A toy company needs a battery-operated walking toy robot for children from three years up. A child switches it on, puts it on the floor and watches it walk forward with lights and sound. The child also poses its arms, grabs it while it runs, carries it about and drops it. Parents change the batteries at home.

It sells in the cheap class of electronic toys, so cost matters a great deal. The look is a sturdy two-legged figure with helmet, broad chest, shoulder domes and large feet, in white and red. The lights should show in the head, chest and arms. The toy walks on smooth household floors and is used dry, at room temperature.

Small children put fingers and small objects into every gap, and pull at everything that sticks out. No small piece may come loose. If a child holds the legs while the toy runs, it must walk again afterwards. The batteries must be out of a child's reach without a tool, and the cover's fastener must stay with the cover.

| Target | Value |
|---|---|
| Yearly volume | 200,000 |
| Height, standing | 200 to 260 mm |
| Width, arms in any pose | at most 220 mm |
| Mass with batteries | at most 500 g |
| Supply | 4.5 V, standard household cells |
| Running time on one set | 4 h |
| Walking speed, smooth floor | at least 30 mm/s |
| Arms | posed by hand through at least 100°, and stay there |
| Push or pull on a hand or foot, straight pull on the head | 67 N; nothing breaks or stays bent |
| Drop on a hard floor | 0.9 m; no sharp pieces |
| Gaps at powered joints | must not admit a 5 mm rod |
| Cost class | cheap |

---

**Feet that stay down**

The first question is how it walks. A figure that lifts a foot must stand on the other. With feet 48 mm wide on centres 66 mm apart, each foot's inner edge is 9 mm short of the middle, so the robot would topple sideways at every step. Tongues on the feet could reach across the middle, but they would have to pass each other as the feet move. I keep both feet on the floor and slide them in opposite phase. Each foot has two wheels that roll only forward, so one foot holds while the other advances.

The legs swing from the hips, with 90 mm from hip to ankle. If foot and leg were one rigid piece, a swing of 7.2° would lift one end of the 61.3 mm wheelbase by 61.3 × sin 7.2° = 7.7 mm. So each leg has two links, 14 mm apart, which form a parallelogram and keep the sole level. The front link is driven and the rear one idles.

**From motor to stride**

The space between the legs is too narrow for cranks. They go into the chest, 20 mm above the hips, and work the upper ends of the driven links. A throw of 2.5 mm gives asin(2.5/20) = 7.2° each way and a foot stroke of 2 × 90 × sin 7.2° = 22.5 mm. Two strokes make 45 mm a turn. I count on 38 mm, because one ratchet tooth alone is 37.7/14 = 2.7 mm of tread, and the links have play.

A small brushed 130 motor is the cheapest source of power. At 4.5 V I expect 7,800 rpm under load. A worm on 20 teeth, then 10 on 24 and 12 on 30, give 20 × 2.4 × 2.5 = 120 to 1, so the crank turns at 65 rpm and the toy walks 65/60 × 38 = 41 mm/s. Spur gears alone would need about two more stages to replace the worm. The worm also lets the motor stand upright in front of the batteries.

At 0.7 mN·m and 35% efficiency the crank gets 0.7 × 120 × 0.35 = 29 mN·m. If the advancing foot dragged instead of rolling, half the weight at a friction of 0.5 would be about 1 N, and that needs 1 N × 22.5 mm = 22.5 mN·m. On wheels it needs less.

The worm can't be driven backward, so a push on a foot would end in the gear teeth. At mid-stroke 67 N gives 67 × 11.25 = 750 mN·m at the crank, or 100 N on a module 0.5 tooth, which would break it. The output gear is therefore loose on the shaft, and a spring presses its eight face teeth into a hub. This clutch slips at 48 mN·m at most, which is 6.4 N at the teeth. It also saves the gears when a child holds the legs.

At dead centre the clutch can't help. There 67 N on a foot becomes 67 × 90/20 = 301 N on the crank. A crank pin beside the shaft would add bending in plastic, so each crank is an eccentric, 11 mm across, round the 4 mm steel shaft. The shaft, at its flat, sees 301 × 3.8/5.2 = 220 MPa. The link, 16 mm wide and 3.5 mm thick at the hip, sees 67 × 90/148 = 41 MPa, which is just under the yield of ABS. The hip rod carries 67 + 301 = 368 N about 9 mm outside its boss, so 368 × 9/2.65 = 1,250 MPa. Soft steel would bend, and I buy 3 mm rods of hard-drawn spring steel wire.

A 67 N push down on a toe loads the idler with 67 × 40/14 = 191 N. The bar is 3.5 mm thick and swells to 7.6 mm in its middle. With its ends held by long hubs it should buckle near 280 N.

**Cells, lamps and wires**

Motor 0.15 A, speaker 0.14 A and seven lamps at up to 8 mA make about 0.35 A, so four hours take 1.4 Ah. AAA cells hold about 1 Ah and fall short. C cells would add some 130 g and take the toy past 500 g. Three AA cells give 4.5 V and about 2 Ah at this drain. They stand side by side in the back, behind a door with two hooks and one captive screw.

The lamps light the eyes, emblem, both domes and both hands. One board feeds them through keyed sockets that differ in poles or pitch. Only the two arm plugs are alike, and they are wired alike. No wire enters a leg. Arm wires run through hollow shoulder stubs, so the arms must not turn endlessly: two lugs on each stub meet stops after 120°. A ball joint would let the arms stand out sideways, some 290 mm across, and would twist the wires. An O-ring, squeezed by 20%, gives the friction that holds a pose. I estimate 55 mN·m. A 45 g arm held level, with its weight at most 70 mm out, needs 0.045 × 9.81 × 70 = 31 mN·m.

**Pieces that open like a clam**

At 200,000 a year every plastic piece of my own is injection moulded. Head, torso, arms and legs each split at one plane, so the moulds open straight, with slides only in the rear torso for the battery door's hooks and in the soles for the ankle pins' holes, and the halves trap neck, shoulder stubs, hip caps and ear discs without fasteners of their own. A small tongue lines up the seam. Walls are 1.8 mm, and 1.5 mm in the feet. The shells' screws are 2.3 mm self-tappers, driven from behind or below into plain holes.

Shells are ABS for its toughness and easy cementing. Domes, hand lens, shield and its hub are polycarbonate, since they meet the floor in a fall. Visor and emblem are held by flanges behind the wall. SAN would be clear and cheap, but it is brittle and can splinter in a fall on the face, so both are polycarbonate too, at a slightly higher price. Acetal gears run against polyamide ones at every mesh, and wheels against pawls likewise, because unlike plastics wear less. The crank shaft is cold headed, which forms its collar and hexagon without turning. Motor, pins, axles, screws, speaker, switch and plugs are bought.

**Closing it up**

The gear train is loaded into one half of its case and closed. The cranks are pressed on flats that set them half a turn apart, and the finished legs slide on the hip rods. This chassis is screwed into the rear torso after contacts and switch. Board, head and arms follow, all from the front. The plugs go in, and the torso front closes everything with five screws. The emblem's leads have a spare loop, so the chest can lie beside the back while they are plugged in. Service is the same way back, except for pieces that are cemented, pressed, soldered or bent over.

**Against the brief**

- Volume: the processes suit it; cavities, cycle times and assembly are still to be worked out.
- Height: met, 234 mm over the crest.
- Width: met, about 192 mm over the shield and the other forearm.
- Mass: met by estimate, 430 g with cells; to be weighed.
- Supply: met, three AA cells.
- Running time: the sum gives more than 4 h; to be tested.
- Speed: 41 mm/s by calculation at 4.5 V; to be tested. Cells worn to 1.1 V leave 7,800 − 12,500 × 1.2/6 = 5,300 rpm, so 28 mm/s: missed. A faster motor or a smaller reduction must be chosen.
- Arms: range met, 120°; holding to be tested.
- 67 N on a foot: pushed fore and aft, the calculated stresses stay under yield, but link, shaft and hip rod have little margin. The sums leave out notches and the link's sides beside the eccentric, only 4.4 mm wide. A sideways push isn't worked out either; all this must be done before release, then tested.
- 67 N on a hand: missed. At the hand's tip it is 7.3 N·m, and the lugs bear it at about 34 MPa. Their bending, as the seam splits them, and the stub's under a sideways push are yet to be calculated. The upper arm is weaker, though its wall is 3.2 mm. I expect first yield at a notch from 34 to 45 N and a lasting bend of about 1° at 67 N. A thicker wall there would close the way for the hand lamp's wires. The arm must grow outward instead, to 67/34 = 2 times its section modulus; the size is still to be worked out, and it will look stouter.
- 67 N on the head: the neck's ledges see about 9 MPa; to be tested.
- Drop: to be tested.
- Gaps: at the foot 2 × 16 × tan 7.2° + 0.55 = 4.6 mm, and at the hip I estimate 4.4 mm. Both are under 5 mm, but play in the links adds to them; to be tested with a rod. The body's rock, 0.8° to either side, and 0.1 mm of play at the crank, 20 mm above the hip, bring the foot's gap to 4.6 + 16 × (tan 0.8° + 0.1/20) = 4.9 mm. The moulds' tolerance can use up the last 0.1 mm, so the foot's rim must come down: 2 mm take off 2 × 2 × tan 7.2° = 0.5 mm. The rod must still be tried on the loosest pieces.
- Battery access: met, one captive screw.
- Small pieces: not shown. Trim and domes hold by cement, tyres by their stretch; a pull on each must be tested.
- Held legs: the clutch slips at 48 mN·m, above the 29 for walking; the restart is to be tested.
- Cost: not costed; pieces, moulds and assembly must be priced first.

Two more compromises remain. Play in the parallelograms lets the body rock by about 1.6° in all. And the hips have no stops of their own, so the cranks must take every push at the ends of the swing.

The model below doesn't have the stouter upper arm, the lower foot rim or the faster drive yet. Next:

1. Size and change the upper arm. It holds up the release, as long as 67 N bends it.
2. Lower the foot's rim, choose the faster motor or smaller reduction, and settle the other open sums.
3. Test the changed arm, and all else that is still to be tested above.

design.py (build123d, millimetres) builds the pieces and their assembly, and ends with product, the parts list, where each made piece names the folder of its shop programs. Its other words: bodies: what moves as one, the first standing still; joins: how the copies of a body hold; joints: a tree, each at 0 in the pose drawn; stops: copies that meet at the end of a range; loops: pins that close a linkage; couples: gears, screws, belts and cables; followers: pushed along until they touch; rolls: how it runs on the floor; cables: drawn only; order: each copy with the way it comes from, and how far; show: about six seconds of the product at work; along: threaded on before the wire is fixed; yearly: how many are made in a year; spec: the ratings, loads, sizes and flows of such a product; drives: what moves each axis. Part 1 of 3:

FILE: design.py
"""Battery-operated walking toy robot. z is up, -y forward, +x the robot's left."""

import functools
import math
from bisect import bisect
from itertools import accumulate

from build123d import *


FRONT, REAR = -1, 1
LEFT, RIGHT = 1, -1

# Mouldings
WALL, THIN_WALL = 1.8, 1.5  # of the shells; of feet and domes
DRAFT, SHUT = 1.5, 3  # SHUT: where steel shuts on steel
RIB, RIB_DRAFT, PIN_DRAFT = 1.1, 0.6, 0.55
CORNER, ROOT = 0.8, 0.45  # inside radii between walls, and at the roots of ribs and bosses
LIP_HIGH, LIP_INSET, LIP_PLAY = 0.9, 1.05, 0.1  # tongue on each front half, rebate in each rear half
CEMENT = 0.08  # gap under cemented trim
BEVEL = 25  # of raised panels
PEG, PEG_HOLE = 2.4, 2.6

# Self-tapping screws 2.3
SCREW, SCREW_LONG, SCREW_SHORT, SCREW_LEG = 2.3, 8, 5, 10
PILOT, CLEAR, BOSS, WELL, TUBE, FLOOR = 1.8, 2.7, 4.6, 4.9, 7.3, 1.5

# Torso: rows of z, x0, x1, reach to the front, reach to the rear
CHEST = ((109, -21, 21, 16, 15), (112, -28, 28, 23, 21.5), (117, -32.5, 32.5, 28, 25.5), (125, -36, 36, 31, 28), (139, -38.5, 38.5, 32, 29),
         (150, -37.5, 37.5, 30.5, 29), (160, -35, 35, 26.5, 27), (168, -31.5, 31.5, 20.5, 23), (173, -25, 25, 14.5, 17), (175, -15, 15, 9, 10), (175.5, -7, 7, 4.5, 4.5))
PELVIS = ((82, -3, 3, 3, 3), (83, -8, 8, 8, 8), (86, -13, 13, 14, 13), (92, -19, 19, 19.5, 18), (99, -24.5, 24.5, 23, 21), (106, -28, 28, 24, 22), (119, -29, 29, 24.5, 22.5))
CHEST_POWER, PELVIS_POWER = (2.4, 3.2), (3, 2.8)
TORSO_SCREWS = ((30, 143, -12), (-30, 143, -12), (19, 162, -8.5), (-19, 162, -8.5), (0, 89, -6))  # x, z, y of the boss's end
LEG_GAP_X, LEG_GAP_TOP, LEG_GAP_FRONT, LEG_GAP_REAR = 17.7, 116.5, 16.3, 23.4
HOOD_X, HOOD_Z = 29.5, (98.5, 123)  # it laps over the back of both thighs, so that no gap at a hip takes a 5 mm rod
HOOD_CHEEK = ((14.7, 117.5), (18.8, 114), (21.5, 110.4), (23.6, 106))  # y, z of the edge that follows the thigh's swing
COLLAR = ((21, 173.5, 1), (19, 163.8, 1), (10.7, 160.4, 0.6), (4.4, 165.9, 2.5))
COLLAR_HIGH = 0.7
BAND = ((4, 165, 2), (10.5, 159.3, 1), (28, 166.5, 1.5), (34.6, 151, 19), (29.5, 138, 8), (19, 134.6, 1), (10, 150, 1))  # x, z, corner radius
BAND_CREST = ((3, 162.6, 1), (8.6, 157.4, 0.6))
BAND_THICK, BAND_CREST_Y = 1.5, -28
BAND_LAND = ((-12.5, 170), (-18.1, 145), (0, 140), (0, 175))  # y, z: it blunts the wings' tips, where they leave the chest at a flat angle
BAND_PEGS = ((-22, 149), (0, 157), (22, 149))
HEXAGON = ((9, 148.6, 1), (17.2, 134, 1), (8.5, 119.5, 1.5))
HEXAGON_HIGH, HEXAGON_Y = 1.0, -30
EMBLEM_Z, EMBLEM_D, EMBLEM_DOME, EMBLEM_FLANGE = 132, 13.4, 9.6, 16
EMBLEM_FACE, EMBLEM_SEAT = -32.4, -29.6  # y of its ring and of the flange's seat
EMBLEM_SOCKET = -3  # where the lamp's flange bears
BELT = ((21.5, 109, 1), (19.5, 102.5, 3), (9.5, 94, 3))
BELT_HIGH, BELT_Y, BELT_Z, BELT_SIZE = 0.8, -22, 101, (20.5, 11)
CROTCH, CROTCH_Y = ((5.6, 95.5, 0.6), (3.8, 88, 1.5)), -18.5
BELT_PEGS = ((-4, BELT_Z), (4, BELT_Z))
JEWEL_THICK = 1.8
NECK_X, NECK_Y, NECK_FLANGE, NECK_Z = 8.5, 6.5, 11.5, (171.2, 172.8)
NECK_SEAT, NECK_PAD, NECK_GRIP = 175.6, (12.2, 9), 0.02  # the flat on which the head sits; the torso's halves close on its stem

# Battery bay for three AA cells (IEC R6: 14.5 x 50.5 at most)
CELL_D, CELL_LONG, CELL_PITCH = 14.3, 50.3, 14.8
BAY_X, BAY_Z, BAY_FLOOR, DECK = 22.4, (113.5, 170.6), 17.5, 32.4
BAY_MID, BAY_CORNER = sum(BAY_Z) / 2, 0.55  # the radius round its floor ends behind the contacts
CELL_Y = BAY_FLOOR + CELL_D / 2 + 0.05
CONTACT_THICK, CONTACT_TOP, CONTACT_STAND = 0.38, 28.9, 0.6
BRIDGE_TABS, CONTACT_TAIL, TAB_WIDE, TAB_LONG = (-4, 4), -3.9, 2.6, 5.2  # they pass through the floor and are bent over behind it
TAB_FOLD, TAIL_FOLD, FOLD_R = 90, 60, 0.3  # a solder tail stands off the floor
PIP_D, PIP_HIGH = 2.6, 0.7  # it reaches between the slots' lips to the shortest plus pole, 1 high, but not to a reversed cell
CONTACT_Z = (BAY_Z[1] - BAY_Z[0]) / 2 - CONTACT_STAND  # from the bay's middle to a contact's back
CELL_SPRING = dict(wire=0.5, outer=5.5, active_coils=3, free_length=8, fitted_length=round(2 * (CONTACT_Z - CONTACT_THICK) - PIP_HIGH - CELL_LONG, 2))
TAIL_X, TAIL_Z = 13.5, 94.2  # the box under the bay, with the switch and the door's screw
DOOR_THICK, DOOR_SCREW_Z, DOOR_TAB = 1.6, 108, 3.2
RETAINER_D, RETAINER_THICK = 4.4, 0.5  # the washer that keeps the screw in the door
SWITCH_Z, SWITCH_SEAT, SWITCH_HOLES, SWITCH_TRAVEL, SWITCH_LEVER = 99.8, 26, 15, 3, 3  # SS-12F15

# Head: radius and z of the helmet
HELMET = ((6, 175.8), (13.5, 176.5), (21.5, 180.5), (27.2, 190), (29.5, 202), (27, 215), (19.3, 225), (9.5, 230), (3, 231))
CREST_Z, CREST_R, CREST_HALF = 205.7, 28.3, 9.5
EAR_Z, EAR_X, EAR_D = 201, 32.6, 17.5
EAR_POD = ((10.5, 32.4), (14.5, 30.4), (17.8, 26.5), (19.5, 20))  # radius, x
FACE = ((7.5, 208.3, 8), (21, 212, 6), (22.5, 189, 14), (12, 180.6, 14))
FACE_DEEP = 0.8
VISOR = ((20.5, 206.5, 7), (19, 191, 14), (8, 182.6, 9), (0, 187.5, 1))
EYE_X, EYE_Z, EYE_RING, EYE_SOCKET = 8, 196, 8, -21.5
CROWN = ((6.3, 226, 4), (8, 218.5, 1.2))
CROWN_PEGS = ((-3.2, 221.8), (3.2, 221.8))
HEAD_SCREWS = ((15.5, 216.5, -5), (-15.5, 216.5, -5))
SPEAKER_D, SPEAKER_Y, SPEAKER_Z, SEAT_ROOT = 28, 21, 199.5, 0.35
SOUND_HOLES = ((0, 1), (4.6, 6), (9.2, 12))  # radius, count
STUD, STUD_HEAD, STUD_LONG, STUD_PLAY = 4, 7, 2.0, 0.1  # behind ear discs and hip caps

# Arms, about the shoulder: x along its axis, z up the arm
SHOULDER_X, SHOULDER_Z, SHOULDER_RISE = 36, 163, 10
SHOULDER_RANGE = (-30, 90)
ARM_POSE = {LEFT: 30, RIGHT: 0}
BARREL_R, BARREL_END = 12.5, 0.3  # the torso's shoulder
BARREL_SEAT, INNER_SEAT = -2.2, (-9.6, -6.4)  # the stub runs in the barrel's end and in a rib behind it
STUB_D, STUB_BORE, STUB_EYE, STUB_END, STUB_LIP = 13.5, 7.5, 13.7, -10.6, 12.8  # the lip only keeps the ring, and bears nothing
STUB_ROOT = 0.35  # it stays in the gap before the torso's shoulder
RING_BORE, RING_CORD, RING_GROOVE, RING_X = 11, 1.5, 11.3, -8.5  # O-ring 11 x 1.5, stretched by 3% and squeezed by 20%
LUG_R, LUG_HALF, LUG_PLAY = 10.3, 3, 0.22  # two opposed lugs between those walls keep the arm in, and meet its stops together
DRUM_R, DRUM_FACE, DRUM_WALL = 16.5, 0.6, 2.8  # its wall is so thick behind the stub
DRUM_SCREW, DRUM_RIBS, DRUM_WEB = (6.1, -11.2), (-5, 5), 12  # x, z; z; x
ELBOW_X, ELBOW_Z, FOREARM_SPLAY = 16, -25, 5
UPPER_ROOT, UPPER_Z = 2, (-38, -12.7)  # the upper arm's radius to the drum; between these levels its wall is thick and its seam has no lip
UPPER_BORE = ((4.6, 15), (4.6, 1), (5.4, -3.5), (15, -16))  # radius, z from the elbow: it leaves 3.2 of wall, which fades into the forearm's
UPPER_SEAT = ((12.5, -8), (12.5, -12.2), (17, -25.2, 2), (24, -26), (24, -8))  # x, z: it backs the dome's seat and its ledge, below the hook
FOREARM = ((19, -63), (20.6, -55), (21, -46), (19.3, -33), (15.8, -20), (11.8, -9), (8.6, -3), (7.8, 3), (7.8, 14))  # radius, z from the elbow
ELBOW_RING, FOREARM_RINGS = (8.1, -0.5), ((21, -45), (21, -50), (20.6, -55))  # only the left forearm has rings
GUARD = ((-16, 1.5), (-9, -2.8, 1), (4, -2.8, 1), (17.5, 1.5))  # the right cuff's point, from the wrist's end
WRIST_Z, WRIST_BORE, WRIST_LIP, WRIST_FLANGE, WRIST_FLAT = -63, 16.7, 1.6, 17.8, 17
FLANGE_TOP = 2 * WRIST_LIP - 0.1
ARM_SCREWS = (-17, -39)  # z from the elbow
PAD_Y, PAD_Z, PAD_SIZE, PAD_THICK = -4, -33, (19, 23), 2.4
SEAT_X, SEAT_Z, SEAT_TILT = 11, 2, 19  # where the dome's base lies
DOME_LONG, DOME_WIDE, DOME_HIGH, DOME_RINGS = 53, 45, 18, 8
BASE_HIGH, BASE_TAPER = 7, 2
BASE_NOTCHES, NOTCH_WIDE, NOTCH_DEEP = 6, 9, 2.4  # the dome's tongues lie in them
HOOK_SPAN, HOOK_WIDE, HOOK_FOOT = 7, 8, 2.3
LENS_HIGH = 21
LENS_DIMPLES = ((29, 20), (44, 16), (59, 12), (74, 6))  # angle below the rim, count
SHIELD_D, SHIELD_RIM, SHIELD_DEEP, SHIELD_RINGS = 55, -5.5, 9, 6
HUB_DEEP, HUB_LAMP, HUB_PILOT = 7, 9, 1.95  # the lamp's offset, and a wider pilot for PC
HUB_KEY = ((2.95, 14), (3.35, 15.6))  # between two of the shield's spokes

# Legs and feet
HIP_Z, ANKLE_Z, IDLER_Y = 106, 16, 14  # the weight stands midway between the two links
LEG_LONG = HIP_Z - ANKLE_Z
LEG = ((21, 17, 49, 16, 20), (33, 16, 50, 16.5, 20.5), (55, 16.5, 47, 16.5, 21.3), (72, 18.5, 43.5, 15.5, 21.5), (88, 19, 43, 16, 21.5), (98, 19, 42, 16, 21.5),
       (106, 19, 37.8, 15.5, 21.3), (112, 19, 34.3, 14.3, 18.3), (119, 19, 30.5, 12, 11.5))
LEG_POWER, LEG_Z, KNEE_Z = (3, 4.5), (24, 115.3), 73
SHIN_PLATE = ((23, 26, 1), (42.5, 26, 1), (38, 71, 2), (24.5, 71, 2))
THIGH_PLATE = ((25.5, 75, 1), (36.5, 75, 1), (34, 103, 3), (25.5, 103, 3))
PLATE_HIGH, PLATE_Y = 0.8, -16
HIP_CAP_D, HIP_CAP_X, HIP_CAP_Z, HIP_CAP_TILT = 13, 38.4, 106.2, 28
LEG_SCREW_X, LEG_SCREWS, EAR_THICK, EAR_PAST = 33, (42, 84), 2.6, 2.8  # a forked ear reaches so far past its screw
LINK_X, LINK_THICK, LINK_WIDE, FIN_X = 26, 3.5, (6.6, 16, 20), 21.4  # widths at ankle, hip and slot
IDLER_WIDE = (6.2, 7.6)  # at its ends and in its middle
HIP_ROD, HIP_ROD_LONG, HIP_BOSS_X, PIN, ANKLE_PIN_LONG, ANKLE_HUB = 3, 56, 17, 2, 40, 11.8
ANKLE_CHEEK, ANKLE_EYE = (12.05, 14.65), 3.4  # x of the sole's cheeks, and their reach round each pin
RUN, LINK_RUN, SNUG = 0.15, 0.08, 0.02  # play of a steel pin in a wheel, in a link, and in its seat
FOOT_X = 33
FOOT = ((7, -24.1, 24.1, 40.9, 39.3), (15, -23.6, 23.6, 38.5, 38.4), (21, -22.7, 22.7, 34, 36.3), (27, -21.3, 21.3, 28, 31.5), (32, -19.8, 19.8, 22, 25))
FOOT_POWER, FOOT_TOP, SHIN_PLAY = (2.6, 3.3), FOOT[-1][0], 0.55  # at the ends of the swing; the gap never takes a 5 mm rod
INSTEP_TAB = (5, -22, -20.2, 1.2)  # width, y0, y1, height
SOLE = ((1, -23.2, 23.2, 39.6, 38), (12, -24.3, 24.3, 40.7, 39.2))
SOLE_TOP, TOE_SLOT, TOE_SLOT_Y, TOE_NOTCHES = 9.5, 1.4, -23, (-18.5, -10.5, 10.5, 18.5)
FOOT_SCREWS, FOOT_SCREW_Z = ((13, -25), (-13, 25.5)), 14
WHEELS, WHEEL_R, TYRE_WIDE, TYRE_BORE, TYRE_RIBS, AXLE_LONG = (-31, 30.3), 6, 5, 9, 24, 12
RATCHET_TEETH, RATCHET_ROOT, RATCHET_TIP, RATCHET_WIDE = 14, 4.5, 5.4, 2.5
PAWL_AT, PAWL_HUB, CHEEK = (3.9, 7.4), 1.65, (4.4, 7.3)  # pivot from the axle; x of the cheeks
WHEEL_FLANGE = 0.7  # between tyre and ratchet; its rim, which touches nothing, carries the gate mark
WHEEL_HALF = (TYRE_WIDE + WHEEL_FLANGE + RATCHET_WIDE) / 2
RATCHET_CORE = 0.6  # a recess that thins the wheel's web
PAWL_FACE = WHEEL_HALF - RATCHET_WIDE + 0.7  # it clears the flange with the end play of both taken up

# Gearbox, 120 to 1; places are y, z
MODULE, BACKLASH, SHIFT = 0.5, 0.06, 0.2
WORM_WHEEL, FIRST_PINION, MIDDLE_WHEEL, SECOND_PINION, OUTPUT_WHEEL = 20, 10, 24, 12, 30
WORM_PITCH_D, WORM_LONG = 5, 8
CRANK_R, CRANK_PIN, CRANK_OVER_HIP, CRANK_POSE = 2.5, 11, 20, 70  # the pin is an eccentric round the shaft, so a push on a foot goes straight into the steel
STRIDE = math.degrees(math.asin(CRANK_R / CRANK_OVER_HIP))  # of each leg, each way
CRANK_HUB, CRANK_FACE = 7.4, LINK_X - LINK_THICK / 2 - 0.2
CRANK_AT, WORM_GEAR_AT = (-0.2, HIP_Z + CRANK_OVER_HIP), (-6, 134.5)
LEAN = math.degrees(math.atan(-CRANK_AT[0] / CRANK_OVER_HIP))  # the feet trail by so much, under the weight of the cells
MOTOR_Y = WORM_GEAR_AT[0] + (WORM_PITCH_D + MODULE * WORM_WHEEL) / 2
MOTOR_Z, MOTOR_D, MOTOR_FLATS, MOTOR_LONG, MOTOR_NOSE, MOTOR_TAGS = 140.5, 20.1, 15.1, 25, 6.1, 6.6  # size 130
CASE = ((-7.9, 167.2, 2.5), (-7.9, 142.3, 0.5), (-12.2, 142.3, 4), (-19.2, 132, 6), (-19.2, 121.3, 6), (-9.5, 117.3, 2), (-4.6, 101.2, 4), (18.8, 101.2, 4), (18.8, 110, 3), (10.9, 112, 1), (10.9, 167.2, 2.5))
CASE_X, CASE_WALL, GEAR_PIN_LONG = 11.8, 1.6, 24
CASE_CORNER, CASE_EDGE = 0.65, 2  # radii round the floor, inside and outside
CASE_LUGS = (((-17.5, 138.5), (-14.6, 136.5)), ((-9.9, 108.5), (-6.5, 109.5)), ((6, 98.4), (6, 101.9)))  # the screw, the root
CASE_EARS, CASE_EAR_X, CASE_EAR_Y = (116.5, 139), 17.5, 9
SHAFT_D, SHAFT_HALF, COLLAR_D, COLLAR_X, BEARING_X, BEARING_D = 4, 27.6, 7, (14.2, 15.2), 22, 7.6
FLAT_X, FLAT_DEEP, HEX_X, HEX_AF = BEARING_X + 0.2, 0.5, 11.2, 4.4  # a flat for each crank, half a turn apart; a hexagon for the clutch hub
CLIP_X, CLIP_GROOVE, CLIP_WIDE, CLIP_D, CLIP_THICK = 0.2, 3.2, 0.65, 7, 0.6  # E-clip DIN 6799, behind the clutch spring
WORM_GEAR_X, MIDDLE_GEAR_X, GEAR_FLOAT = (-1.3, 1.3, 5.1), (2.2, 4.9, 10), 0.2  # the wheel's face, the step, the pinion's end
OUTPUT_X, OUTPUT_HUB = (6.9, 9.7), 5.4  # teeth that don't mesh stay 0.5 apart with all end play taken up, also while the clutch slips
CLUTCH_R, CLUTCH_TEETH, CLUTCH_DEEP, CLUTCH_ROOM = (2.55, 3.7), 8, 0.8, 8.4
CLUTCH_SPRING = dict(wire=0.65, outer=6.2, active_coils=3, free_length=8, fitted_length=round(OUTPUT_HUB - CLIP_X, 2))
TIGHT, WORM_TIGHT = 0.05, 0.025  # of cranks and clutch hub on their shaft; of the worm on the motor's, whose knurl bites 0.1 more

# Board: the point midway between its screws, with the parts facing forward
BOARD_Y, BOARD_Z, BOARD_THICK = -10.6, 148.5, 1.6
BOARD = ((-24.5, -4.5, 1), (24.5, -4.5, 1), (24.5, 9, 1), (15.5, 9, 1), (15.5, 15.5, 1), (-15.5, 15.5, 1), (-15.5, 9, 1), (-24.5, 9, 1))
BOARD_HOLES = (-20.5, 20.5)
LAMP_LEADS = 2.54
PLUG_GRIP = 0.05  # of their friction locks
ZH = dict(name="ZH", pitch=1.5, ends=1.5, deep=3.5, aside=0.45, high=4.5, mated=5.8, pin=2.7, hole=0.73)  # JST ZH, top entry
PH = dict(name="PH", pitch=2, ends=1.95, deep=4.5, aside=0.55, high=6, mated=8, pin=3.4, hole=0.75)  # JST PH, top entry
# x, y, poles, series. Each plug fits its own socket only; those of the two arms are alike, pin for pin
SOCKETS = {"J1": (20, 6.4, 2, PH), "J2": (-20, 6.3, 2, ZH), "J3": (0, -1.8, 3, ZH), "J4": (-9.5, 12.4, 4, ZH), "J5": (0, 12.4, 5, ZH), "J6": (9.5, 12.4, 4, ZH)}


def sin(angle):
    return math.sin(math.radians(angle))


def cos(angle):
    return math.cos(math.radians(angle))


def tan(angle):
    return math.tan(math.radians(angle))


def slab(lo, hi):
    """The box between two corners."""
    return Solid.make_box(*(abs(b - a) for a, b in zip(lo, hi)), Plane(tuple(map(min, lo, hi))))


def rod(start, end, d, draft=0.0):
    """A round bar, d across at its start, that grows by the draft."""
    way = Vector(end) - Vector(start)
    at = Plane(start, z_dir=way)
    return Solid.make_cone(d / 2, d / 2 + way.length * tan(draft), way.length, at) if draft else Solid.make_cylinder(d / 2, way.length, at)


def rounded(corners, grow=0.0):
    """The face through corners (u, v) or (u, v, radius), grown all round."""
    points = [Vector(*c[:2]) for c in corners]
    hand = math.copysign(1, sum(a.cross(b).Z for a, b in zip(points, points[1:] + points[:1])))
    marks = []
    for k, p in enumerate(points):
        a, b = (p - points[k - 1]).normalized(), (points[(k + 1) % len(points)] - p).normalized()
        turn = math.atan2(a.cross(b).Z, a.dot(b))
        out = Vector((a + b).Y, -(a + b).X).normalized() * hand
        p = p + out * (grow / math.cos(turn / 2))
        convex = math.copysign(1, turn) * hand
        r = max(corners[k][2] + convex * grow, 0.2) if len(corners[k]) > 2 else 0
        back = r * abs(math.tan(turn / 2))
        marks.append((p - a * back, p - out * (convex * r * (1 / math.cos(turn / 2) - 1)), p + b * back) if r else (p,))
    edges = []
    for mark, after in zip(marks, marks[1:] + marks[:1]):
        if len(mark) > 1:
            edges.append(Edge.make_three_point_arc(*mark))
        edges.append(Edge.make_line(mark[-1], after[0]))
    return Face(Wire(edges))


def mirrored(half):
    """Corners of an outline that is symmetric about u = 0."""
    return (*half, *((-c[0], *c[1:]) for c in half[::-1] if c[0]))


def prism(corners, axis, start, end, draft=0.0, grow=0.0):
    """An outline in the two other coordinates, run along "x", "y" or "z"; it grows from its start by the draft."""
    plane, sign = {"x": (Plane.YZ, 1), "y": (Plane.XZ, -1), "z": (Plane.XY, 1)}[axis]
    first = plane.offset(sign * start) * rounded(corners, grow)
    if not draft:
        return Solid.extrude(first, plane.z_dir * sign * (end - start))
    last = plane.offset(sign * end) * rounded(corners, grow + abs(end - start) * tan(draft))
    return Solid.make_loft([first.outer_wire(), last.outer_wire()], ruled=True)


def oblong(u0, u1, v0, v1, *radius):
    return [(u, v, *radius) for u, v in ((u0, v0), (u1, v0), (u1, v1), (u0, v1))]


def turned(profile, axis=Axis.Z):
    """The solid of revolution of a closed profile of (radius, z); a list among the points is a spline through them."""
    runs = [[Vector(r, 0, z) for r, z in (step if isinstance(step, list) else [step])] for step in profile]
    edges = []
    for run, after in zip(runs, runs[1:] + runs[:1]):
        edges += [Edge.make_spline(run)] if len(run) > 1 else []
        edges.append(Edge.make_line(run[-1], after[0]))
    return Solid.revolve(Face(Wire(edges)), 360, axis)


def under(curve, inset):
    """Points (radius, z) that lie inset under a smooth curve through the given ones."""
    edge = Edge.make_spline([Vector(*p) for p in curve])
    hand = math.copysign(1, curve[-1][1] - curve[0][1])
    spots = [(edge.position_at(k / 16), edge.tangent_at(k / 16)) for k in range(17)]
    return [(p.X - hand * inset * t.Y, p.Y + hand * inset * t.X) for p, t in spots]


def swell(curve, inset=0.0):
    """The solid of revolution inset under a smooth curve of (radius, z)."""
    points = under(curve, inset)
    return turned([(0, points[0][1]), points, (0, points[-1][1])])


def section(z, sizes, power, lean, side, past):
    """The outline at height z. sizes: its reach to -x, +x, the front and the rear. power: 2 an ellipse, 3 full, 5 nearly square."""
    middle, half, edges = (sizes[1] - sizes[0]) / 2, (sizes[0] + sizes[1]) / 2, []
    for way, reach, n in zip((FRONT, REAR), sizes[2:], power):
        if side == -way:
            continue
        start, deep = -side * past, reach + past * abs(side)
        slant = min(lean * deep, 0.6 * half)
        turns = [k * math.pi / 400 for k in range(401)]
        rise = [abs(math.sin(t)) ** (2 / n) if 0 < k < 400 else 0 for k, t in enumerate(turns)]
        fine = [Vector(middle + (half - slant * r) * math.copysign(abs(math.cos(t)) ** (2 / n), math.cos(t)), start + way * deep * r, z) for t, r in zip(turns, rise)]
        run = [0, *accumulate((b - a).length for a, b in zip(fine, fine[1:]))]
        spots = [(bisect(run, s := run[-1] * k / 12) - 1, s) for k in range(1, 12)]
        points = [fine[0], *(fine[i] + (fine[i + 1] - fine[i]) * ((s - run[i]) / (run[i + 1] - run[i])) for i, s in spots), fine[-1]]
        ways = [Vector(-slant, out * way * deep, 0).normalized() * (run[-1] / 12) for out in (1, -1)]
        edges.append(Edge.make_spline(points, ways, parameters=list(range(13)), scale=False))
    return Wire([edges[0], Edge.make_line(points[0], points[-1])] if side else edges)


def even(rows):
    """Rows at even steps, on curves that pass through the given ones and never overshoot them."""
    steps = [math.hypot(b[0] - a[0], max(abs(v - u) for u, v in zip(a[1:], b[1:]))) for a, b in zip(rows, rows[1:])]
    rates = [[(v - u) / h for u, v in zip(a, b)] for a, b, h in zip(rows, rows[1:], steps)]
    slopes = [rates[0], *([2 * p * q / (p + q) if p * q > 0 else 0 for p, q in zip(a, b)] for a, b in zip(rates, rates[1:])), rates[-1]]
    out, count = [], 2 * len(rows) - 2
    for i in range(count):
        s, k = i * sum(steps) / (count - 1), 0
        while k < len(steps) - 1 and s > steps[k]:
            s, k = s - steps[k], k + 1
        t, h = s / steps[k], steps[k]
        out.append([(1 + 2 * t) * (1 - t) ** 2 * a + t * (1 - t) ** 2 * h * p + t * t * (3 - 2 * t) * b + t * t * (t - 1) * h * q for a, b, p, q in zip(rows[k], rows[k + 1], slopes[k], slopes[k + 1])])
    return out


@functools.cache
def lofted(rows, power, inset=0.0, side=0):
    """A smooth solid through rows (z, x0, x1, front, rear), inset under their skin. With a side: that half, with draft, reaching past the seam."""
    rows, wires = even([(z, -x0, x1, front, rear) for z, x0, x1, front, rear in rows]), []
    for k, (z, *sizes) in enumerate(rows):
        a, b = rows[max(k - 1, 0)], rows[min(k + 1, len(rows) - 1)]
        slopes = [(v - u) / (b[0] - a[0]) for u, v in zip(a[1:], b[1:])]
        shift = inset * sum(s / math.hypot(1, s) for s in slopes) / 4
        sizes = [size + s * shift - inset * math.hypot(1, s) for size, s in zip(sizes, slopes)]
        lean = abs(side) * tan(DRAFT) * min(math.hypot(1, max(map(abs, slopes[:2]))), 4)
        wires.append(section(z + shift, sizes, power, lean, side, LIP_HIGH + 0.5 + inset / 10))
    return Solid.make_loft(wires)


def one(shape):
    """The solids of a boolean's result as one shape."""
    solids = [s for part in (shape if isinstance(shape, list) else [shape]) for s in part.solids()]
    return solids[0] if len(solids) == 1 else Compound(solids)


def join(first, *rest):
    return one(first.fuse(*rest)) if rest else first


def less(first, *rest):
    return one(first.cut(*rest)) if rest else first


def common(first, second):
    return one(first.intersect(second))


def between(y0, y1):
    """All that lies between two planes parallel to the seam."""
    return slab((-300, y0, -300), (300, y1, 300))


def spun(side):
    """Turns a solid of revolution about z so that its joint line lies in the other half."""
    return Rot(0, 0, -90 * side)


def inside_corners(part, shortest=0.0, turn=60):
    """The edges, so long at least, at which two faces meet in a hollow and turn by more than that angle."""
    sides, corners = {}, []
    for face in part.faces():
        for edge in face.edges():
            sides.setdefault(edge, []).append((edge, face))
    for (edge, face), (_, other) in (two for two in sides.values() if len(two) == 2 and two[0][0].length > shortest):
        a, b = face.normal_at(edge @ 0.5), other.normal_at(edge @ 0.5)
        if a.cross(b).dot(edge % 0.5) < 0 and a.get_angle(b) > turn:
            corners.append(edge)
    return ShapeList(sorted(corners, key=lambda edge: -round(edge.length, 2)))


def off_seam(edges):
    """Without those of the tongue and the rebate, which stay sharp."""
    return edges.filter_by(lambda edge: abs((edge @ 0.5).Y) > LIP_HIGH + 2 * LIP_PLAY)


def lying_at(axis, *levels):
    """A filter for edges that lie in one of these planes across the axis."""
    return lambda edge: any(all(abs((edge @ t).dot(axis.direction) - level) < 0.01 for t in (0, 0.5, 1)) for level in levels)


def floored(room, way, radius):
    """A room or a body, rounded along the edge of its furthest face that way."""
    return room.fillet(radius, room.faces().sort_by(Axis((0, 0, 0), way))[-1].edges())


def half_shell(skin, side, inside=(), flush=lambda grow: ()):
    """A front half with its tongue or a rear half with its rebate. inside: its ribs and bosses; flush: where the seam has no lip."""
    shell = less(skin(0, side), less(skin(WALL, side), *inside))
    if side == FRONT:
        tongue = common(skin(LIP_INSET, side), less(between(-1, LIP_HIGH), *flush(0.3)))
        return less(shell, less(between(0, 100), tongue))
    strip = less(between(-1, LIP_HIGH + LIP_PLAY), *flush(0))
    rebate = less(common(skin(LIP_INSET - LIP_PLAY, side), strip), skin(WALL + LIP_PLAY, side))
    return less(shell, between(-100, 0), rebate)


def pilot(mouth, way, deep, d=PILOT):
    """The cored hole for a self-tapping screw."""
    return rod(Vector(mouth) - Vector(way), Vector(mouth) + Vector(way) * deep, d + 0.02, -PIN_DRAFT)


def boss(x, z, y):
    """A front half's screw boss, which ends at y."""
    return less(rod((x, y, z), (x, -40, z), BOSS, RIB_DRAFT), pilot((x, y, z), (0, -1, 0), 41 + y))


def tube(x, z, y, end=40):
    """A rear half's screw tube, which starts at y."""
    return rod((x, y, z), (x, end, z), TUBE, RIB_DRAFT)


def well(x, z, y):
    """The room for the screw and the driver in that tube."""
    return join(rod((x, y + FLOOR, z), (x, 45, z), WELL, RIB_DRAFT), rod((x, y - 1, z), (x, y + FLOOR + 1, z), CLEAR))


def blade(x, y, z0, z1, root):
    """A flat ear that runs along x from its root, past a screw at x."""
    return prism(oblong(y - EAR_THICK / 2, y + EAR_THICK / 2, z0, z1), "x", x + math.copysign(EAR_PAST, x - root), root, RIB_DRAFT, -EAR_PAST * tan(RIB_DRAFT))


def fork(x, y, z, wide):
    """The slot for a screw in such an ear, open outward."""
    way, r = math.copysign(1, x), wide / 2
    return prism([(x - way * r, z - r, r - 0.1), (x + way * 4, z - r - 0.1), (x + way * 4, z + r + 0.1), (x - way * r, z + r, r - 0.1)], "y", y - EAR_THICK, y + EAR_THICK)


def trim(skin, outline, thick):
    """A piece of trim that lies on a skin, within an outline's prism."""
    return less(common(skin(-thick), outline), skin(-CEMENT))


def panel(skin, corners, high, y):
    """A raised panel with bevelled edges on a skin that faces forward; it has this outline at y."""
    outline = prism(corners, "y", y - 4, y + 8, BEVEL, -4 * tan(BEVEL))
    return less(common(skin(-high), outline), skin(WALL / 2))


def eased(piece, way, radius):
    """A piece of trim, rounded along the edge of the face that looks that way."""
    face = max((f for f in piece.faces() if f.normal_at().dot(Vector(way)) > 0.3), key=lambda f: f.area)
    return piece.fillet(radius, face.outer_wire().edges())


def oval(plane, size, long):
    return Solid.extrude(Face(Wire([Edge.make_ellipse(size[0] / 2, size[1] / 2, plane)])), plane.z_dir * long)


def stud_room():
    """The room in a seam for the stud of an ear disc or hip cap; the disc lies on z = 0."""
    neck, head = STUD / 2 + STUD_PLAY, STUD_HEAD / 2 + 0.3
    return turned([(0, 1), (neck, 1), (neck, STUD_PLAY - STUD_LONG), (head, STUD_PLAY - STUD_LONG - 0.05), (head, -STUD_LONG - 2), (0, -STUD_LONG - 2)])


def lamp_bore(d, mouth, way, deep):
    """The seat in which a lamp is cemented."""
    return rod(Vector(mouth) - Vector(way), Vector(mouth) + Vector(way) * deep, d + 0.18, -PIN_DRAFT)


def meeting(a, ra, b, rb):
    """The place, furthest forward, that lies ra from a and rb from b."""
    far = math.dist(a, b)
    angle = math.atan2(b[1] - a[1], b[0] - a[0]) + math.acos((ra * ra + far * far - rb * rb) / (2 * ra * far))
    return a[0] + ra * math.cos(angle), a[1] + ra * math.sin(angle)


MIDDLE_GEAR_AT = meeting(CRANK_AT, MODULE * (SECOND_PINION + OUTPUT_WHEEL) / 2, WORM_GEAR_AT, MODULE * (FIRST_PINION + MIDDLE_WHEEL) / 2)
ALONG_X = Location(Plane.YZ)  # lays a piece's z along x


def shoulder(hand):
    """The frame of a shoulder: x along its axis, toward the robot's left, z up."""
    return Pos(hand * SHOULDER_X, 0, SHOULDER_Z) * Rot(0, -hand * SHOULDER_RISE, 0)


def sided(shape, hand):
    """A left-hand shape, or its mirror image."""
    return shape if hand == LEFT else shape.mirror(Plane.YZ)


def pair(shape):
    return [shape, sided(shape, RIGHT)]


# ---------------------------------------------------------------- torso

def backpack(inset):
    """The bay's outside, the box under it and the hood over the hips."""
    bay = oblong(-BAY_X - 2.1, BAY_X + 2.1, BAY_Z[0] - 2.1, BAY_Z[1] + 2.1, 3)
    tail = oblong(-TAIL_X, TAIL_X, TAIL_Z, BAY_Z[0] + 4, 3)
    hood = oblong(-HOOD_X, HOOD_X, *HOOD_Z, 3)
    return [prism(outline, "y", back - inset, 9, 1, -inset) for outline, back in ((bay, DECK), (tail, DECK), (hood, LEG_GAP_REAR + WALL))]


@functools.cache
def torso_skin(inset, side):
    end, r = BARREL_END - inset, BARREL_R - inset
    barrel = turned([(0, end), (3, end), (r - 1, end - 0.25), (r, end - 1.25), (r + 0.2, -11), (0, -11)])
    barrels = pair(shoulder(LEFT) * Rot(0, 90, 0) * spun(side) * barrel)
    return join(lofted(CHEST, CHEST_POWER, inset, side), lofted(PELVIS, PELVIS_POWER, inset, side), *barrels, *(backpack(inset) if side == REAR else ()))


def chest_front(inset):
    return lofted(CHEST, CHEST_POWER, inset, FRONT)


def pelvis_front(inset):
    return lofted(PELVIS, PELVIS_POWER, inset, FRONT)


def belt_front(inset):
    return pelvis_front(inset - BELT_HIGH)


def torso_flush(grow):
    return pair(shoulder(LEFT) * slab((STUB_END - grow, -5, -12.5 - grow), (5, 5, 20))) + [slab((-14 - grow, -5, 168), (14 + grow, 5, 180))]


def leg_gaps(side):
    if side == FRONT:
        link_way = prism(oblong(21, 28.5, 105, LEG_GAP_TOP + 2.8), "y", -12.6, 5, SHUT)
        gap = join(prism(oblong(LEG_GAP_X, 60, 70, LEG_GAP_TOP, 3), "y", -LEG_GAP_FRONT, 5, SHUT, -0.4), link_way)
    else:
        under_bay, beside_bay = BAY_Z[0] - 3.1, BAY_X + 3.4
        link_way = prism(oblong(21, 31, 105, LEG_GAP_TOP - 1), "y", 12, -5, SHUT)
        gap = prism([(LEG_GAP_X, 70), (60, 70), (60, LEG_GAP_TOP), (beside_bay, LEG_GAP_TOP, 1.5), (beside_bay, under_bay, 1), (LEG_GAP_X, under_bay, 2)], "y", LEG_GAP_REAR, -5, SHUT, -0.65)
        cheek = prism([*HOOD_CHEEK, (30, HOOD_CHEEK[-1][1]), (30, HOOD_CHEEK[0][1])], "x", beside_bay + 1, 70)
        gap = less(join(gap, link_way), cheek)
    return pair(gap)


def neck_pad(side, root):
    """The flat on which the head sits, or the head's flat that sits on it."""
    x, y = NECK_PAD
    return prism(oblong(-x, x, *sorted((root, NECK_SEAT))), "y", 0, side * y, -PIN_DRAFT)


def shoulder_seats(side):
    """The two walls in which the stub runs, and between them a stop with a face for each lug."""
    walls = [prism(oblong(x0, x1, -10, 15), "y", 0, side * 25, PIN_DRAFT) for x0, x1 in ((BARREL_SEAT, 3), INNER_SEAT)]
    block = prism(oblong(INNER_SEAT[1] - 1, BARREL_SEAT + 1, LUG_HALF + 0.08, 7.1), "y", -4, -25, RIB_DRAFT)
    stop = less(block, Rot(-SHOULDER_RANGE[0], 0, 0) * slab((-20, -LUG_HALF, 0), (5, 20, 30)), rod((-20, 0, 0), (5, 0, 0), STUB_EYE + 0.4))
    return [*walls, Rot(90 + 90 * side, 0, 0) * stop]


def torso_ribs(side):
    """Shoulder seats, the flat over the neck's flange, and the ribs that keep the legs on their rods."""
    ceiling = prism(oblong(-NECK_PAD[0] - 0.5, NECK_PAD[0] + 0.5, NECK_Z[1], 178), "y", 0, side * 15, PIN_DRAFT)
    x = LINK_X + LINK_THICK / 2 + 0.4
    keeper = prism(oblong(x, x + RIB, LEG_GAP_TOP + 4, CRANK_AT[1] + 3), "y", 0, side * 30, RIB_DRAFT)
    brace = prism(oblong(x + RIB / 2, 45, CRANK_AT[1] - 1 - RIB, CRANK_AT[1] - 1), "y", side * 2, side * 29, RIB_DRAFT)
    return [*(rib for seat in shoulder_seats(side) for rib in pair(shoulder(LEFT) * seat)), ceiling, *pair(keeper), *pair(brace)]


def torso_openings(side):
    eye = shoulder(LEFT) * Rot(0, 90, 0) * spun(side) * rod((0, 0, STUB_END), (0, 0, 3), STUB_EYE)
    neck = prism(oblong(-NECK_X, NECK_X, NECK_Z[0], 180), "y", side * (NECK_Y - NECK_GRIP), -side * 3, SHUT, -0.3)
    return [*pair(eye), neck, *leg_gaps(side)]


@functools.cache
def make_torso_front():
    groin = prism(oblong(LEG_GAP_X - RIB, LEG_GAP_X + 1, 93, 113), "y", -8, -25, RIB_DRAFT)  # it closes the way in beside the thigh
    with BuildPart() as p:
        add(half_shell(torso_skin, FRONT, [*torso_ribs(FRONT), *pair(groin), *(boss(*s) for s in TORSO_SCREWS)], torso_flush))
        fillet(off_seam(inside_corners(p.part, 7, 50)), ROOT)
        add(neck_pad(FRONT, NECK_SEAT - 2))
        add(less(common(chest_front(-COLLAR_HIGH), prism(mirrored(COLLAR), "y", -1, -40, -DRAFT, 0.5)), chest_front(WALL / 2)))
        add([panel(chest_front, mirrored(HEXAGON), HEXAGON_HIGH, HEXAGON_Y), panel(pelvis_front, mirrored(BELT), BELT_HIGH, BELT_Y)])
        add(panel(lambda inset: pelvis_front(inset + 0.1), mirrored(CROTCH), BELT_HIGH, CROTCH_Y))
        add(rod((0, EMBLEM_SEAT, EMBLEM_Z), (0, EMBLEM_SEAT - 1.2, EMBLEM_Z), EMBLEM_FLANGE + 1))  # the emblem's seat
        add(rod((0, EMBLEM_SEAT, EMBLEM_Z), (0, -25, EMBLEM_Z), EMBLEM_FLANGE + 0.3, DRAFT), mode=Mode.SUBTRACT)
        with BuildSketch(Plane.XZ.offset(15)):
            with Locations((0, EMBLEM_Z)):
                Circle(EMBLEM_D / 2 + 0.1)
            with Locations(*BAND_PEGS, *BELT_PEGS):
                Circle(PEG_HOLE / 2)
        extrude(amount=25, mode=Mode.SUBTRACT)
        add(torso_openings(FRONT), mode=Mode.SUBTRACT)
    return p.part


def bay_room(grow=0.0):
    return prism(oblong(-BAY_X, BAY_X, *BAY_Z, 0.8), "y", BAY_FLOOR - grow, DECK + 4, 1, grow)


def both_ends(shape):
    """A shape at the bay's upper end, and the same turned to its lower end."""
    return [shape, shape.rotate(Axis((0, 0, BAY_MID), (0, 1, 0)), 180)]


def bay_ribs():
    """Cradles between the cells; at each end the slots of a bridge and of an end contact."""
    back, gap, ribs = BAY_MID + CONTACT_Z, CELL_PITCH / 2, []
    for x in (-CELL_PITCH, 0, CELL_PITCH):
        ribs.append(prism(oblong(x - 0.6, x + 0.6, back + 0.12, back + 1.6), "y", CONTACT_TOP, BAY_FLOOR - 0.5, RIB_DRAFT))
    lip = back - 1.67, back - 0.52
    ribs.append(prism([(gap - 1.7, lip[0]), (gap + 1.7, lip[0]), (gap + 1.7, lip[1]), (gap + 0.48, lip[1]), (gap + 0.48, back + 1.6), (gap - 0.48, back + 1.6), (gap - 0.48, lip[1]), (gap - 1.7, lip[1])], "y", CONTACT_TOP, BAY_FLOOR - 0.5, RIB_DRAFT))
    ribs += pair(prism(oblong(BAY_X - 1.5, BAY_X + 1, *lip), "y", CONTACT_TOP, BAY_FLOOR - 0.5, RIB_DRAFT))
    cradles = pair(prism(oblong(gap - RIB / 2, gap + RIB / 2, BAY_MID - 18, BAY_MID + 18), "y", BAY_FLOOR + 4, BAY_FLOOR - 0.5, 1))
    return [r for rib in ribs for r in both_ends(rib)] + cradles


def tab_slots():
    """Through the floor, for the contacts' tabs and tails."""
    z, half = BAY_MID + CONTACT_Z - CONTACT_THICK / 2, TAB_WIDE / 2 + 0.3
    places = [CELL_PITCH + CONTACT_TAIL, *(x - CELL_PITCH / 2 for x in BRIDGE_TABS)]
    return [slot for x in places for slot in both_ends(slab((x - half, BAY_FLOOR - WALL - 0.1, z - 0.5), (x + half, BAY_FLOOR + BAY_CORNER, z + 0.5)))]


def door_windows():
    x = CELL_PITCH / 2
    return pair(prism(oblong(x - DOOR_TAB / 2 - 0.3, x + DOOR_TAB / 2 + 0.3, CONTACT_TOP + 0.1, DECK - 1.5), "z", BAY_Z[1] - 0.4, BAY_Z[1] + 20, 1))


def door_pilot():
    return pilot((0, DECK, DOOR_SCREW_Z), (0, -1, 0), 9)


def board_post_cores():
    return [rod((x, BOARD_Y + 9.5, BOARD_Z), (x, BAY_FLOOR + 1, BOARD_Z), 2.4, RIB_DRAFT) for x in BOARD_HOLES]


@functools.cache
def make_torso_rear():
    bay = prism(oblong(-BAY_X, BAY_X, *BAY_Z, 0.8), "y", BAY_FLOOR - WALL, DECK + 4, 1, WALL - 0.03)
    posts = [(x, CASE_EAR_Y, z, 6.8) for x in (-CASE_EAR_X, CASE_EAR_X) for z in CASE_EARS] + [(x, BOARD_Y, BOARD_Z, 8) for x in BOARD_HOLES]
    posts += [(x, SWITCH_SEAT, SWITCH_Z, 5.2) for x in (-SWITCH_HOLES / 2, SWITCH_HOLES / 2)]
    inside = [*torso_ribs(REAR), bay, *(tube(*s) for s in TORSO_SCREWS), rod((0, DECK - 8, DOOR_SCREW_Z), (0, 40, DOOR_SCREW_Z), BOSS, RIB_DRAFT)]
    with BuildPart() as p:
        add(half_shell(torso_skin, REAR, inside, torso_flush))
        corners = off_seam(inside_corners(p.part, 7.5, 62)).filter_by(lying_at(Axis.Y, BAY_FLOOR - WALL), reverse=True)
        fillet(corners.filter_by(lambda edge: edge.length > 9.5 or (edge @ 0.5).Z < BAY_MID), ROOT)  # the shoulders' stops stay sharp
        add([neck_pad(REAR, NECK_SEAT - 2), *(tube(*s, 3) for s in TORSO_SCREWS)])
        add([rod((x, y, z), (x, max(BAY_FLOOR - 1, y + 5), z), BOSS, RIB_DRAFT) for x, y, z, _ in posts])
        add(floored(bay_room(), (0, -1, 0), BAY_CORNER), mode=Mode.SUBTRACT)
        add(bay_ribs())
        corners = inside_corners(p.part, 12)
        rings = corners.filter_by(lying_at(Axis.Y, BAY_FLOOR - WALL, DECK - WALL)).filter_by(lambda edge: edge.is_closed)
        fillet(rings + corners.filter_by(lying_at(Axis.Y, BAY_FLOOR)), ROOT)  # the roots of the posts, and of the cradles
        add([pilot((x, y, z), (0, 1, 0), deep) for x, y, z, deep in posts] + board_post_cores(), mode=Mode.SUBTRACT)
        add([well(*s) for s in TORSO_SCREWS], mode=Mode.SUBTRACT)
        add(door_pilot(), mode=Mode.SUBTRACT)
        add(tab_slots(), mode=Mode.SUBTRACT)
        with BuildSketch(Plane.XZ.offset(-DECK - 1)), Locations((0, SWITCH_Z)):
            RectangleRounded(SWITCH_LEVER + SWITCH_TRAVEL + 1, SWITCH_LEVER + 0.8, 0.5)
        extrude(amount=4, mode=Mode.SUBTRACT)
        add(door_windows() + torso_openings(REAR), mode=Mode.SUBTRACT)
    return p.part


def make_battery_door():
    half, low, top = BAY_X + 2, BAY_Z[0] - 2, BAY_Z[1] + 2
    outline = mirrored([(half, top, 3), (half, low, 3), (5, low, 1), (4.2, DOOR_SCREW_Z - 4, 3.5)])
    tab_y = CONTACT_TOP + 0.25
    with BuildPart() as p:
        add(prism(outline, "y", DECK, DECK + DOOR_THICK, -10))
        for x in (-CELL_PITCH / 2, CELL_PITCH / 2):  # hooks above, locating lugs below
            left, right = x - DOOR_TAB / 2, x + DOOR_TAB / 2
            add(slab((left, tab_y + 0.3, BAY_Z[1] - 3), (right, DECK + 0.5, BAY_Z[1] - 1.2)))
            add(slab((left, tab_y, BAY_Z[1] - 3), (right, DECK - 1.7, top - 0.2)))
            add(prism(oblong(left, right, BAY_Z[0] + 0.2, BAY_Z[0] + 1.7), "y", tab_y, DECK + 0.5, 1))
        add([*door_slots(), retainer_recess()], mode=Mode.SUBTRACT)
        add(rod((0, DECK - 1, DOOR_SCREW_Z), (0, 40, DOOR_SCREW_Z), CLEAR), mode=Mode.SUBTRACT)
    return p.part


def retainer_recess():
    return rod((0, DECK - 1, DOOR_SCREW_Z), (0, DECK + RETAINER_THICK, DOOR_SCREW_Z), RETAINER_D + 0.2)


def door_slots():
    """Notches over the hooks, through which the mould forms them."""
    x = CELL_PITCH / 2
    return pair(prism(oblong(x - DOOR_TAB / 2 - 0.2, x + DOOR_TAB / 2 + 0.2, BAY_Z[1] - 1.2, BAY_Z[1] + 5), "y", DECK - 1.7, DECK + 5, SHUT))


def pegs(skin, places, thick):
    """Pegs that reach from inside a piece of trim through the wall under it."""
    out = []
    for x, z in places:
        y = min(point.Y for point, _ in skin(0).find_intersection_points(Axis((x, -60, z), (0, 1, 0))))
        out.append(rod((x, y - thick / 2, z), (x, y + WALL + 1.2, z), PEG))
    return out


def behind_band():
    return prism(BAND_LAND, "x", -60, 60)


def make_chest_band():
    with BuildPart() as p:
        add(trim(chest_front, prism(mirrored(BAND), "y", -3, -40, -DRAFT, 0.6), BAND_THICK))
        add(behind_band(), mode=Mode.SUBTRACT)
        add(panel(lambda inset: chest_front(inset - BAND_THICK), mirrored(BAND_CREST), 0.7, BAND_CREST_Y))
        add(pegs(chest_front, BAND_PEGS, BAND_THICK))
    return p.part


def make_belt_jewel():
    with BuildPart() as p:
        add(eased(trim(belt_front, oval(Plane.XZ.offset(10).shift_origin((0, -10, BELT_Z)), BELT_SIZE, 30), JEWEL_THICK), (0, -1, 0), 1.1))
        add(pegs(belt_front, BELT_PEGS, JEWEL_THICK))
    return p.part


def make_emblem():
    """Its flange lies on z = 0, and it shines toward +z."""
    r, dome, high, bore = EMBLEM_D / 2, EMBLEM_DOME / 2, EMBLEM_SEAT - EMBLEM_FACE, 1.57
    with BuildPart() as p:
        with BuildSketch(Plane.XZ):
            with BuildLine():
                Polyline((0, 1.8), (bore - 0.04, 1.8), (bore, EMBLEM_SOCKET), (2.7, EMBLEM_SOCKET), (2.8, 1.2), (r - 1.6, 1), (r - 1.5, -1.3), (EMBLEM_FLANGE / 2, -1.3),
                         (EMBLEM_FLANGE / 2, 0), (r, 0), (r - 0.05, high), (r - 0.7, high), (dome, high - 0.7))
                ThreePointArc((dome, high - 0.7), (dome / 2, high + 0.9), (0.6, high + 1.4))
                Polyline((0.6, high + 1.4), (0, high + 1.4), (0, 1.8))
            make_face()
        revolve(axis=Axis.Z)
    return p.part


# ---------------------------------------------------------------- head

@functools.cache
def helmet(inset, side=FRONT):
    return spun(side) * swell(HELMET, inset)


def crest(inset, side=FRONT):
    corners = [(CREST_HALF + 3, CREST_R - 8), (CREST_HALF, CREST_R, 3.4), (-CREST_HALF, CREST_R, 3.4), (-CREST_HALF - 3, CREST_R - 8), (-CREST_HALF - 3, 10), (CREST_HALF + 3, 10)]
    ring = Solid.revolve(Plane.XZ * rounded(corners, -inset), 360, Axis.X)
    return Pos(0, 0, CREST_Z) * Rot(180 - side * 60, 0, 0) * ring


@functools.cache
def head_skin(inset, side):
    points = under(EAR_POD, inset)
    pod = turned([(0, EAR_X - inset), (1.5, EAR_X - inset), (points[0][0] - 0.6, EAR_X - inset - 0.18), points[1:], (0, points[-1][1])])
    skin = join(helmet(inset, side), crest(inset, side), *pair(Pos(0, 0, EAR_Z) * Rot(0, 90, 0) * spun(side) * pod))
    return skin if inset else skin.fillet(CORNER, inside_corners(skin, turn=20))  # the roots of the crest and the ear pods


def head_flush(grow):
    return [slab((-15 - grow, -5, 165), (15 + grow, 5, 180))] + pair(slab((25, -5, EAR_Z - 9 - grow), (40, 5, EAR_Z + 9 + grow)))


def neck(side):
    low, high = NECK_Z
    stem = prism(oblong(-NECK_X, NECK_X, low + 0.4, 177), "y", 0, side * NECK_Y, -SHUT)
    flange = prism(oblong(-NECK_FLANGE, NECK_FLANGE, low, high), "y", 0, side * (NECK_Y - 0.1), -PIN_DRAFT)
    return join(stem, flange, neck_pad(side, NECK_SEAT + 1.7))


def head_openings(side):
    bore = prism(oblong(-NECK_X + 2, NECK_X - 2, NECK_Z[0] - 1, 179), "y", side * (NECK_Y - 1.6), -side * 3, SHUT)
    return [bore, *pair(Pos(EAR_X, 0, EAR_Z) * Rot(0, 90, 0) * spun(side) * stud_room())]


def visor_window():
    return prism(mirrored(VISOR), "y", -10, -32, -RIB_DRAFT, 0.13)


@functools.cache
def make_head_front():
    with BuildPart() as p:
        add(half_shell(head_skin, FRONT, [boss(*s) for s in HEAD_SCREWS], head_flush))
        add(neck(FRONT))
        add(less(prism(mirrored(FACE), "y", -3, -40), helmet(FACE_DEEP)), mode=Mode.SUBTRACT)
        add(visor_window(), mode=Mode.SUBTRACT)
        with BuildSketch(Plane.XZ.offset(10)), Locations(*CROWN_PEGS):
            Circle(PEG_HOLE / 2)
        extrude(amount=30, mode=Mode.SUBTRACT)
        add(head_openings(FRONT), mode=Mode.SUBTRACT)
    return p.part

@functools.cache
def make_head_rear():
    r = SPEAKER_D / 2
    seat = Pos(0, SPEAKER_Y, SPEAKER_Z) * Rot(-90, 0, -90) * turned([(r + 0.25, -2), (r + 1.35, -2), (r + 1.5, 10), (r - 1.9, 10), (r - 1.6, 0), (r + 0.15, 0)])
    with BuildPart() as p:
        add(half_shell(head_skin, REAR, [seat, *(tube(*s) for s in HEAD_SCREWS)], head_flush))
        fillet(off_seam(inside_corners(p.part, 10)).filter_by(lying_at(Axis.Y, SPEAKER_Y), reverse=True), SEAT_ROOT)  # the speaker's rim lies in a sharp corner
        add([neck(REAR), *(tube(*s, 3) for s in HEAD_SCREWS)])
        add([well(*s) for s in HEAD_SCREWS], mode=Mode.SUBTRACT)
        with BuildSketch(Plane.XZ.offset(-SPEAKER_Y)), Locations((0, SPEAKER_Z)):
            for radius, count in SOUND_HOLES:
                with PolarLocations(radius, count):
                    Circle(1.2)
        extrude(amount=-15, mode=Mode.SUBTRACT)
        add(head_openings(REAR), mode=Mode.SUBTRACT)
    return p.part


def make_visor():
    eyes = [(x, EYE_Z) for x in (-EYE_X, EYE_X)]
    with BuildPart() as p:
        add(common(helmet(0.1), prism(mirrored(VISOR), "y", -10, -32, -RIB_DRAFT, -0.02)))
        add(common(helmet(WALL + CEMENT), prism(mirrored(VISOR), "y", -8, -32, -RIB_DRAFT, 1.5)))  # the flange
        add(helmet(WALL + 1.2), mode=Mode.SUBTRACT)
        for x, z in eyes:
            point, normal = min(helmet(0.1).find_intersection_points(Axis((x, -60, z), (0, 1, 0))), key=lambda hit: hit[0].Y)
            add(Plane(point, z_dir=normal) * Pos(0, 0, 0.2) * Solid.make_torus(EYE_RING / 2, 1.1), mode=Mode.SUBTRACT)
            add(common(rod((x, EYE_SOCKET, z), (x, -30, z), 5.4, 1), helmet(1.5)))
            add(lamp_bore(3, (x, EYE_SOCKET, z), (0, -1, 0), 4.3), mode=Mode.SUBTRACT)
    return p.part


def crest_top(inset):
    return rod((-30, 0, CREST_Z), (30, 0, CREST_Z), 2 * (CREST_R - inset))


def make_crown_jewel():
    with BuildPart() as p:
        add(eased(trim(crest_top, prism(mirrored(CROWN), "y", -10, -40), JEWEL_THICK - 0.4), (0, -1, 1), 0.5))
        add(pegs(crest_top, CROWN_PEGS, JEWEL_THICK))
    return p.part


def studded_disc(d):
    """A domed disc on z = 0, with a stud that the seam traps."""
    with BuildPart() as p:
        with BuildSketch(Plane.XZ):
            with BuildLine():
                Polyline((0, -STUD_LONG - 1.4), (1, -STUD_LONG - 1.4), (STUD_HEAD / 2, -STUD_LONG - 1.3), (STUD_HEAD / 2, -STUD_LONG - 0.1), (STUD / 2, -STUD_LONG), (STUD / 2, 0.05), (d / 2, 0.25), (d / 2, 1.15))
                ThreePointArc((d / 2, 1.15), (d / 4, 2.3), (1, 2.65))
                Polyline((1, 2.65), (0, 2.65), (0, -STUD_LONG - 1.4))
            make_face()
        revolve(axis=Axis.Z)
    return p.part


def make_ear_disc():
    return studded_disc(EAR_D)


# ---------------------------------------------------------------- arms (the left one, about its shoulder)

ELBOW = Pos(ELBOW_X, 0, ELBOW_Z) * Rot(0, -FOREARM_SPLAY, 0)
WRIST = ELBOW * Pos(0, 0, WRIST_Z)
SEAT = Pos(SEAT_X, 0, SEAT_Z) * Rot(0, 90 - SEAT_TILT, 0)  # z out of the seat, x down the arm


@functools.cache
def forearm(inset, side=FRONT):
    points = under(FOREARM, inset)
    return ELBOW * spun(side) * turned([(0, WRIST_Z - 0.5 - inset), (15, WRIST_Z - 0.5 - inset), points, (0, points[-1][1])])


@functools.cache
def arm_skin(inset, side):
    face, r = DRUM_FACE + inset, DRUM_R - inset
    drum = Rot(0, 90, 0) * spun(side) * turned([(0, face), (2, face), (r - 1.2, face + 0.35), (r, face + 1.55), (r, 30), (0, 30)])
    end = DOME_LONG / 2 - BASE_TAPER + 0.8
    seat = SEAT * prism([(-40, 0), (end, 0, CORNER), (end + 10, 30), (-40, 30)], "y", -side * 4, side * 25, 1, inset - 4 * tan(1))
    skin = join(drum, forearm(inset, side))
    return less(skin if inset else skin.fillet(UPPER_ROOT, inside_corners(skin, turn=20)), seat)


def arm_flush(grow):
    return [slab((-10, -5, UPPER_Z[0] - grow), (40, 5, 30)), WRIST * slab((-30, -5, -10), (30, 5, 6.5 + grow))]


def arm_screws():
    return [(*DRUM_SCREW, 0), *((*tuple((ELBOW * Pos(0, 0, z)).position)[::2], y) for z, y in zip(ARM_SCREWS, (-3, -8)))]


def stub(side):
    r, groove, root = STUB_D / 2, RING_GROOVE / 2, DRUM_FACE + 1.5
    profile = [(0, STUB_END), (2, STUB_END), (STUB_LIP / 2, STUB_END + 0.08), (STUB_LIP / 2, RING_X - 1), (groove, RING_X - 0.95), (groove, RING_X + 0.95), (r, RING_X + 1), (r, root - 0.1), (2, root), (0, root)]
    bar = slab((INNER_SEAT[1] + LUG_PLAY, -LUG_HALF, -LUG_R - 1), (BARREL_SEAT - LUG_PLAY, LUG_HALF, LUG_R + 1))
    lugs = common(bar, rod((STUB_END, 0, 0), (0, 0, 0), 2 * LUG_R))
    return common(join(Rot(0, 90, 0) * spun(side) * turned(profile), lugs), between(0, side * 20))


def drum_ribs(side):
    """They tie the stub's wall to the dome's seat, and carry the upper arm on into the drum."""
    x, z = DRUM_SCREW
    across = [prism(oblong(1, 20, at - 0.7, at + 0.7), "y", side * (HOOK_WIDE / 2 + 0.6), side * 20, RIB_DRAFT) for at in DRUM_RIBS]
    tie = prism(oblong(1, x - 1.5, z - 1.2, z + 1.2), "y", side * 0.3, side * 20, RIB_DRAFT)
    root = prism(oblong(1, DRUM_FACE + DRUM_WALL, -STUB_D / 2 - 0.3, STUB_D / 2 + 0.3), "y", -side * 2, side * 20, RIB_DRAFT)
    return [root, *across, tie, prism(oblong(DRUM_WEB - 0.7, DRUM_WEB + 0.7, -18, DRUM_RIBS[0]), "y", side * (HOOK_WIDE / 2 + 0.8), side * 20, RIB_DRAFT)]


def upper_arm(side):
    """The thick wall from the drum's screw to the forearm, round the way for the wires."""
    (low, top), x = UPPER_Z, DRUM_SCREW[0] - 0.4
    sleeve = prism([(x, top), (30, top), (30, low), (2, low), (x, ELBOW_Z)], "y", -side * 2, side * 20, RIB_DRAFT)
    bore = ELBOW * spun(side) * turned([(0, UPPER_BORE[0][1]), *UPPER_BORE, (0, UPPER_BORE[-1][1])])
    return [less(sleeve, bore), prism(UPPER_SEAT, "y", -side * 2, side * 20, RIB_DRAFT)]
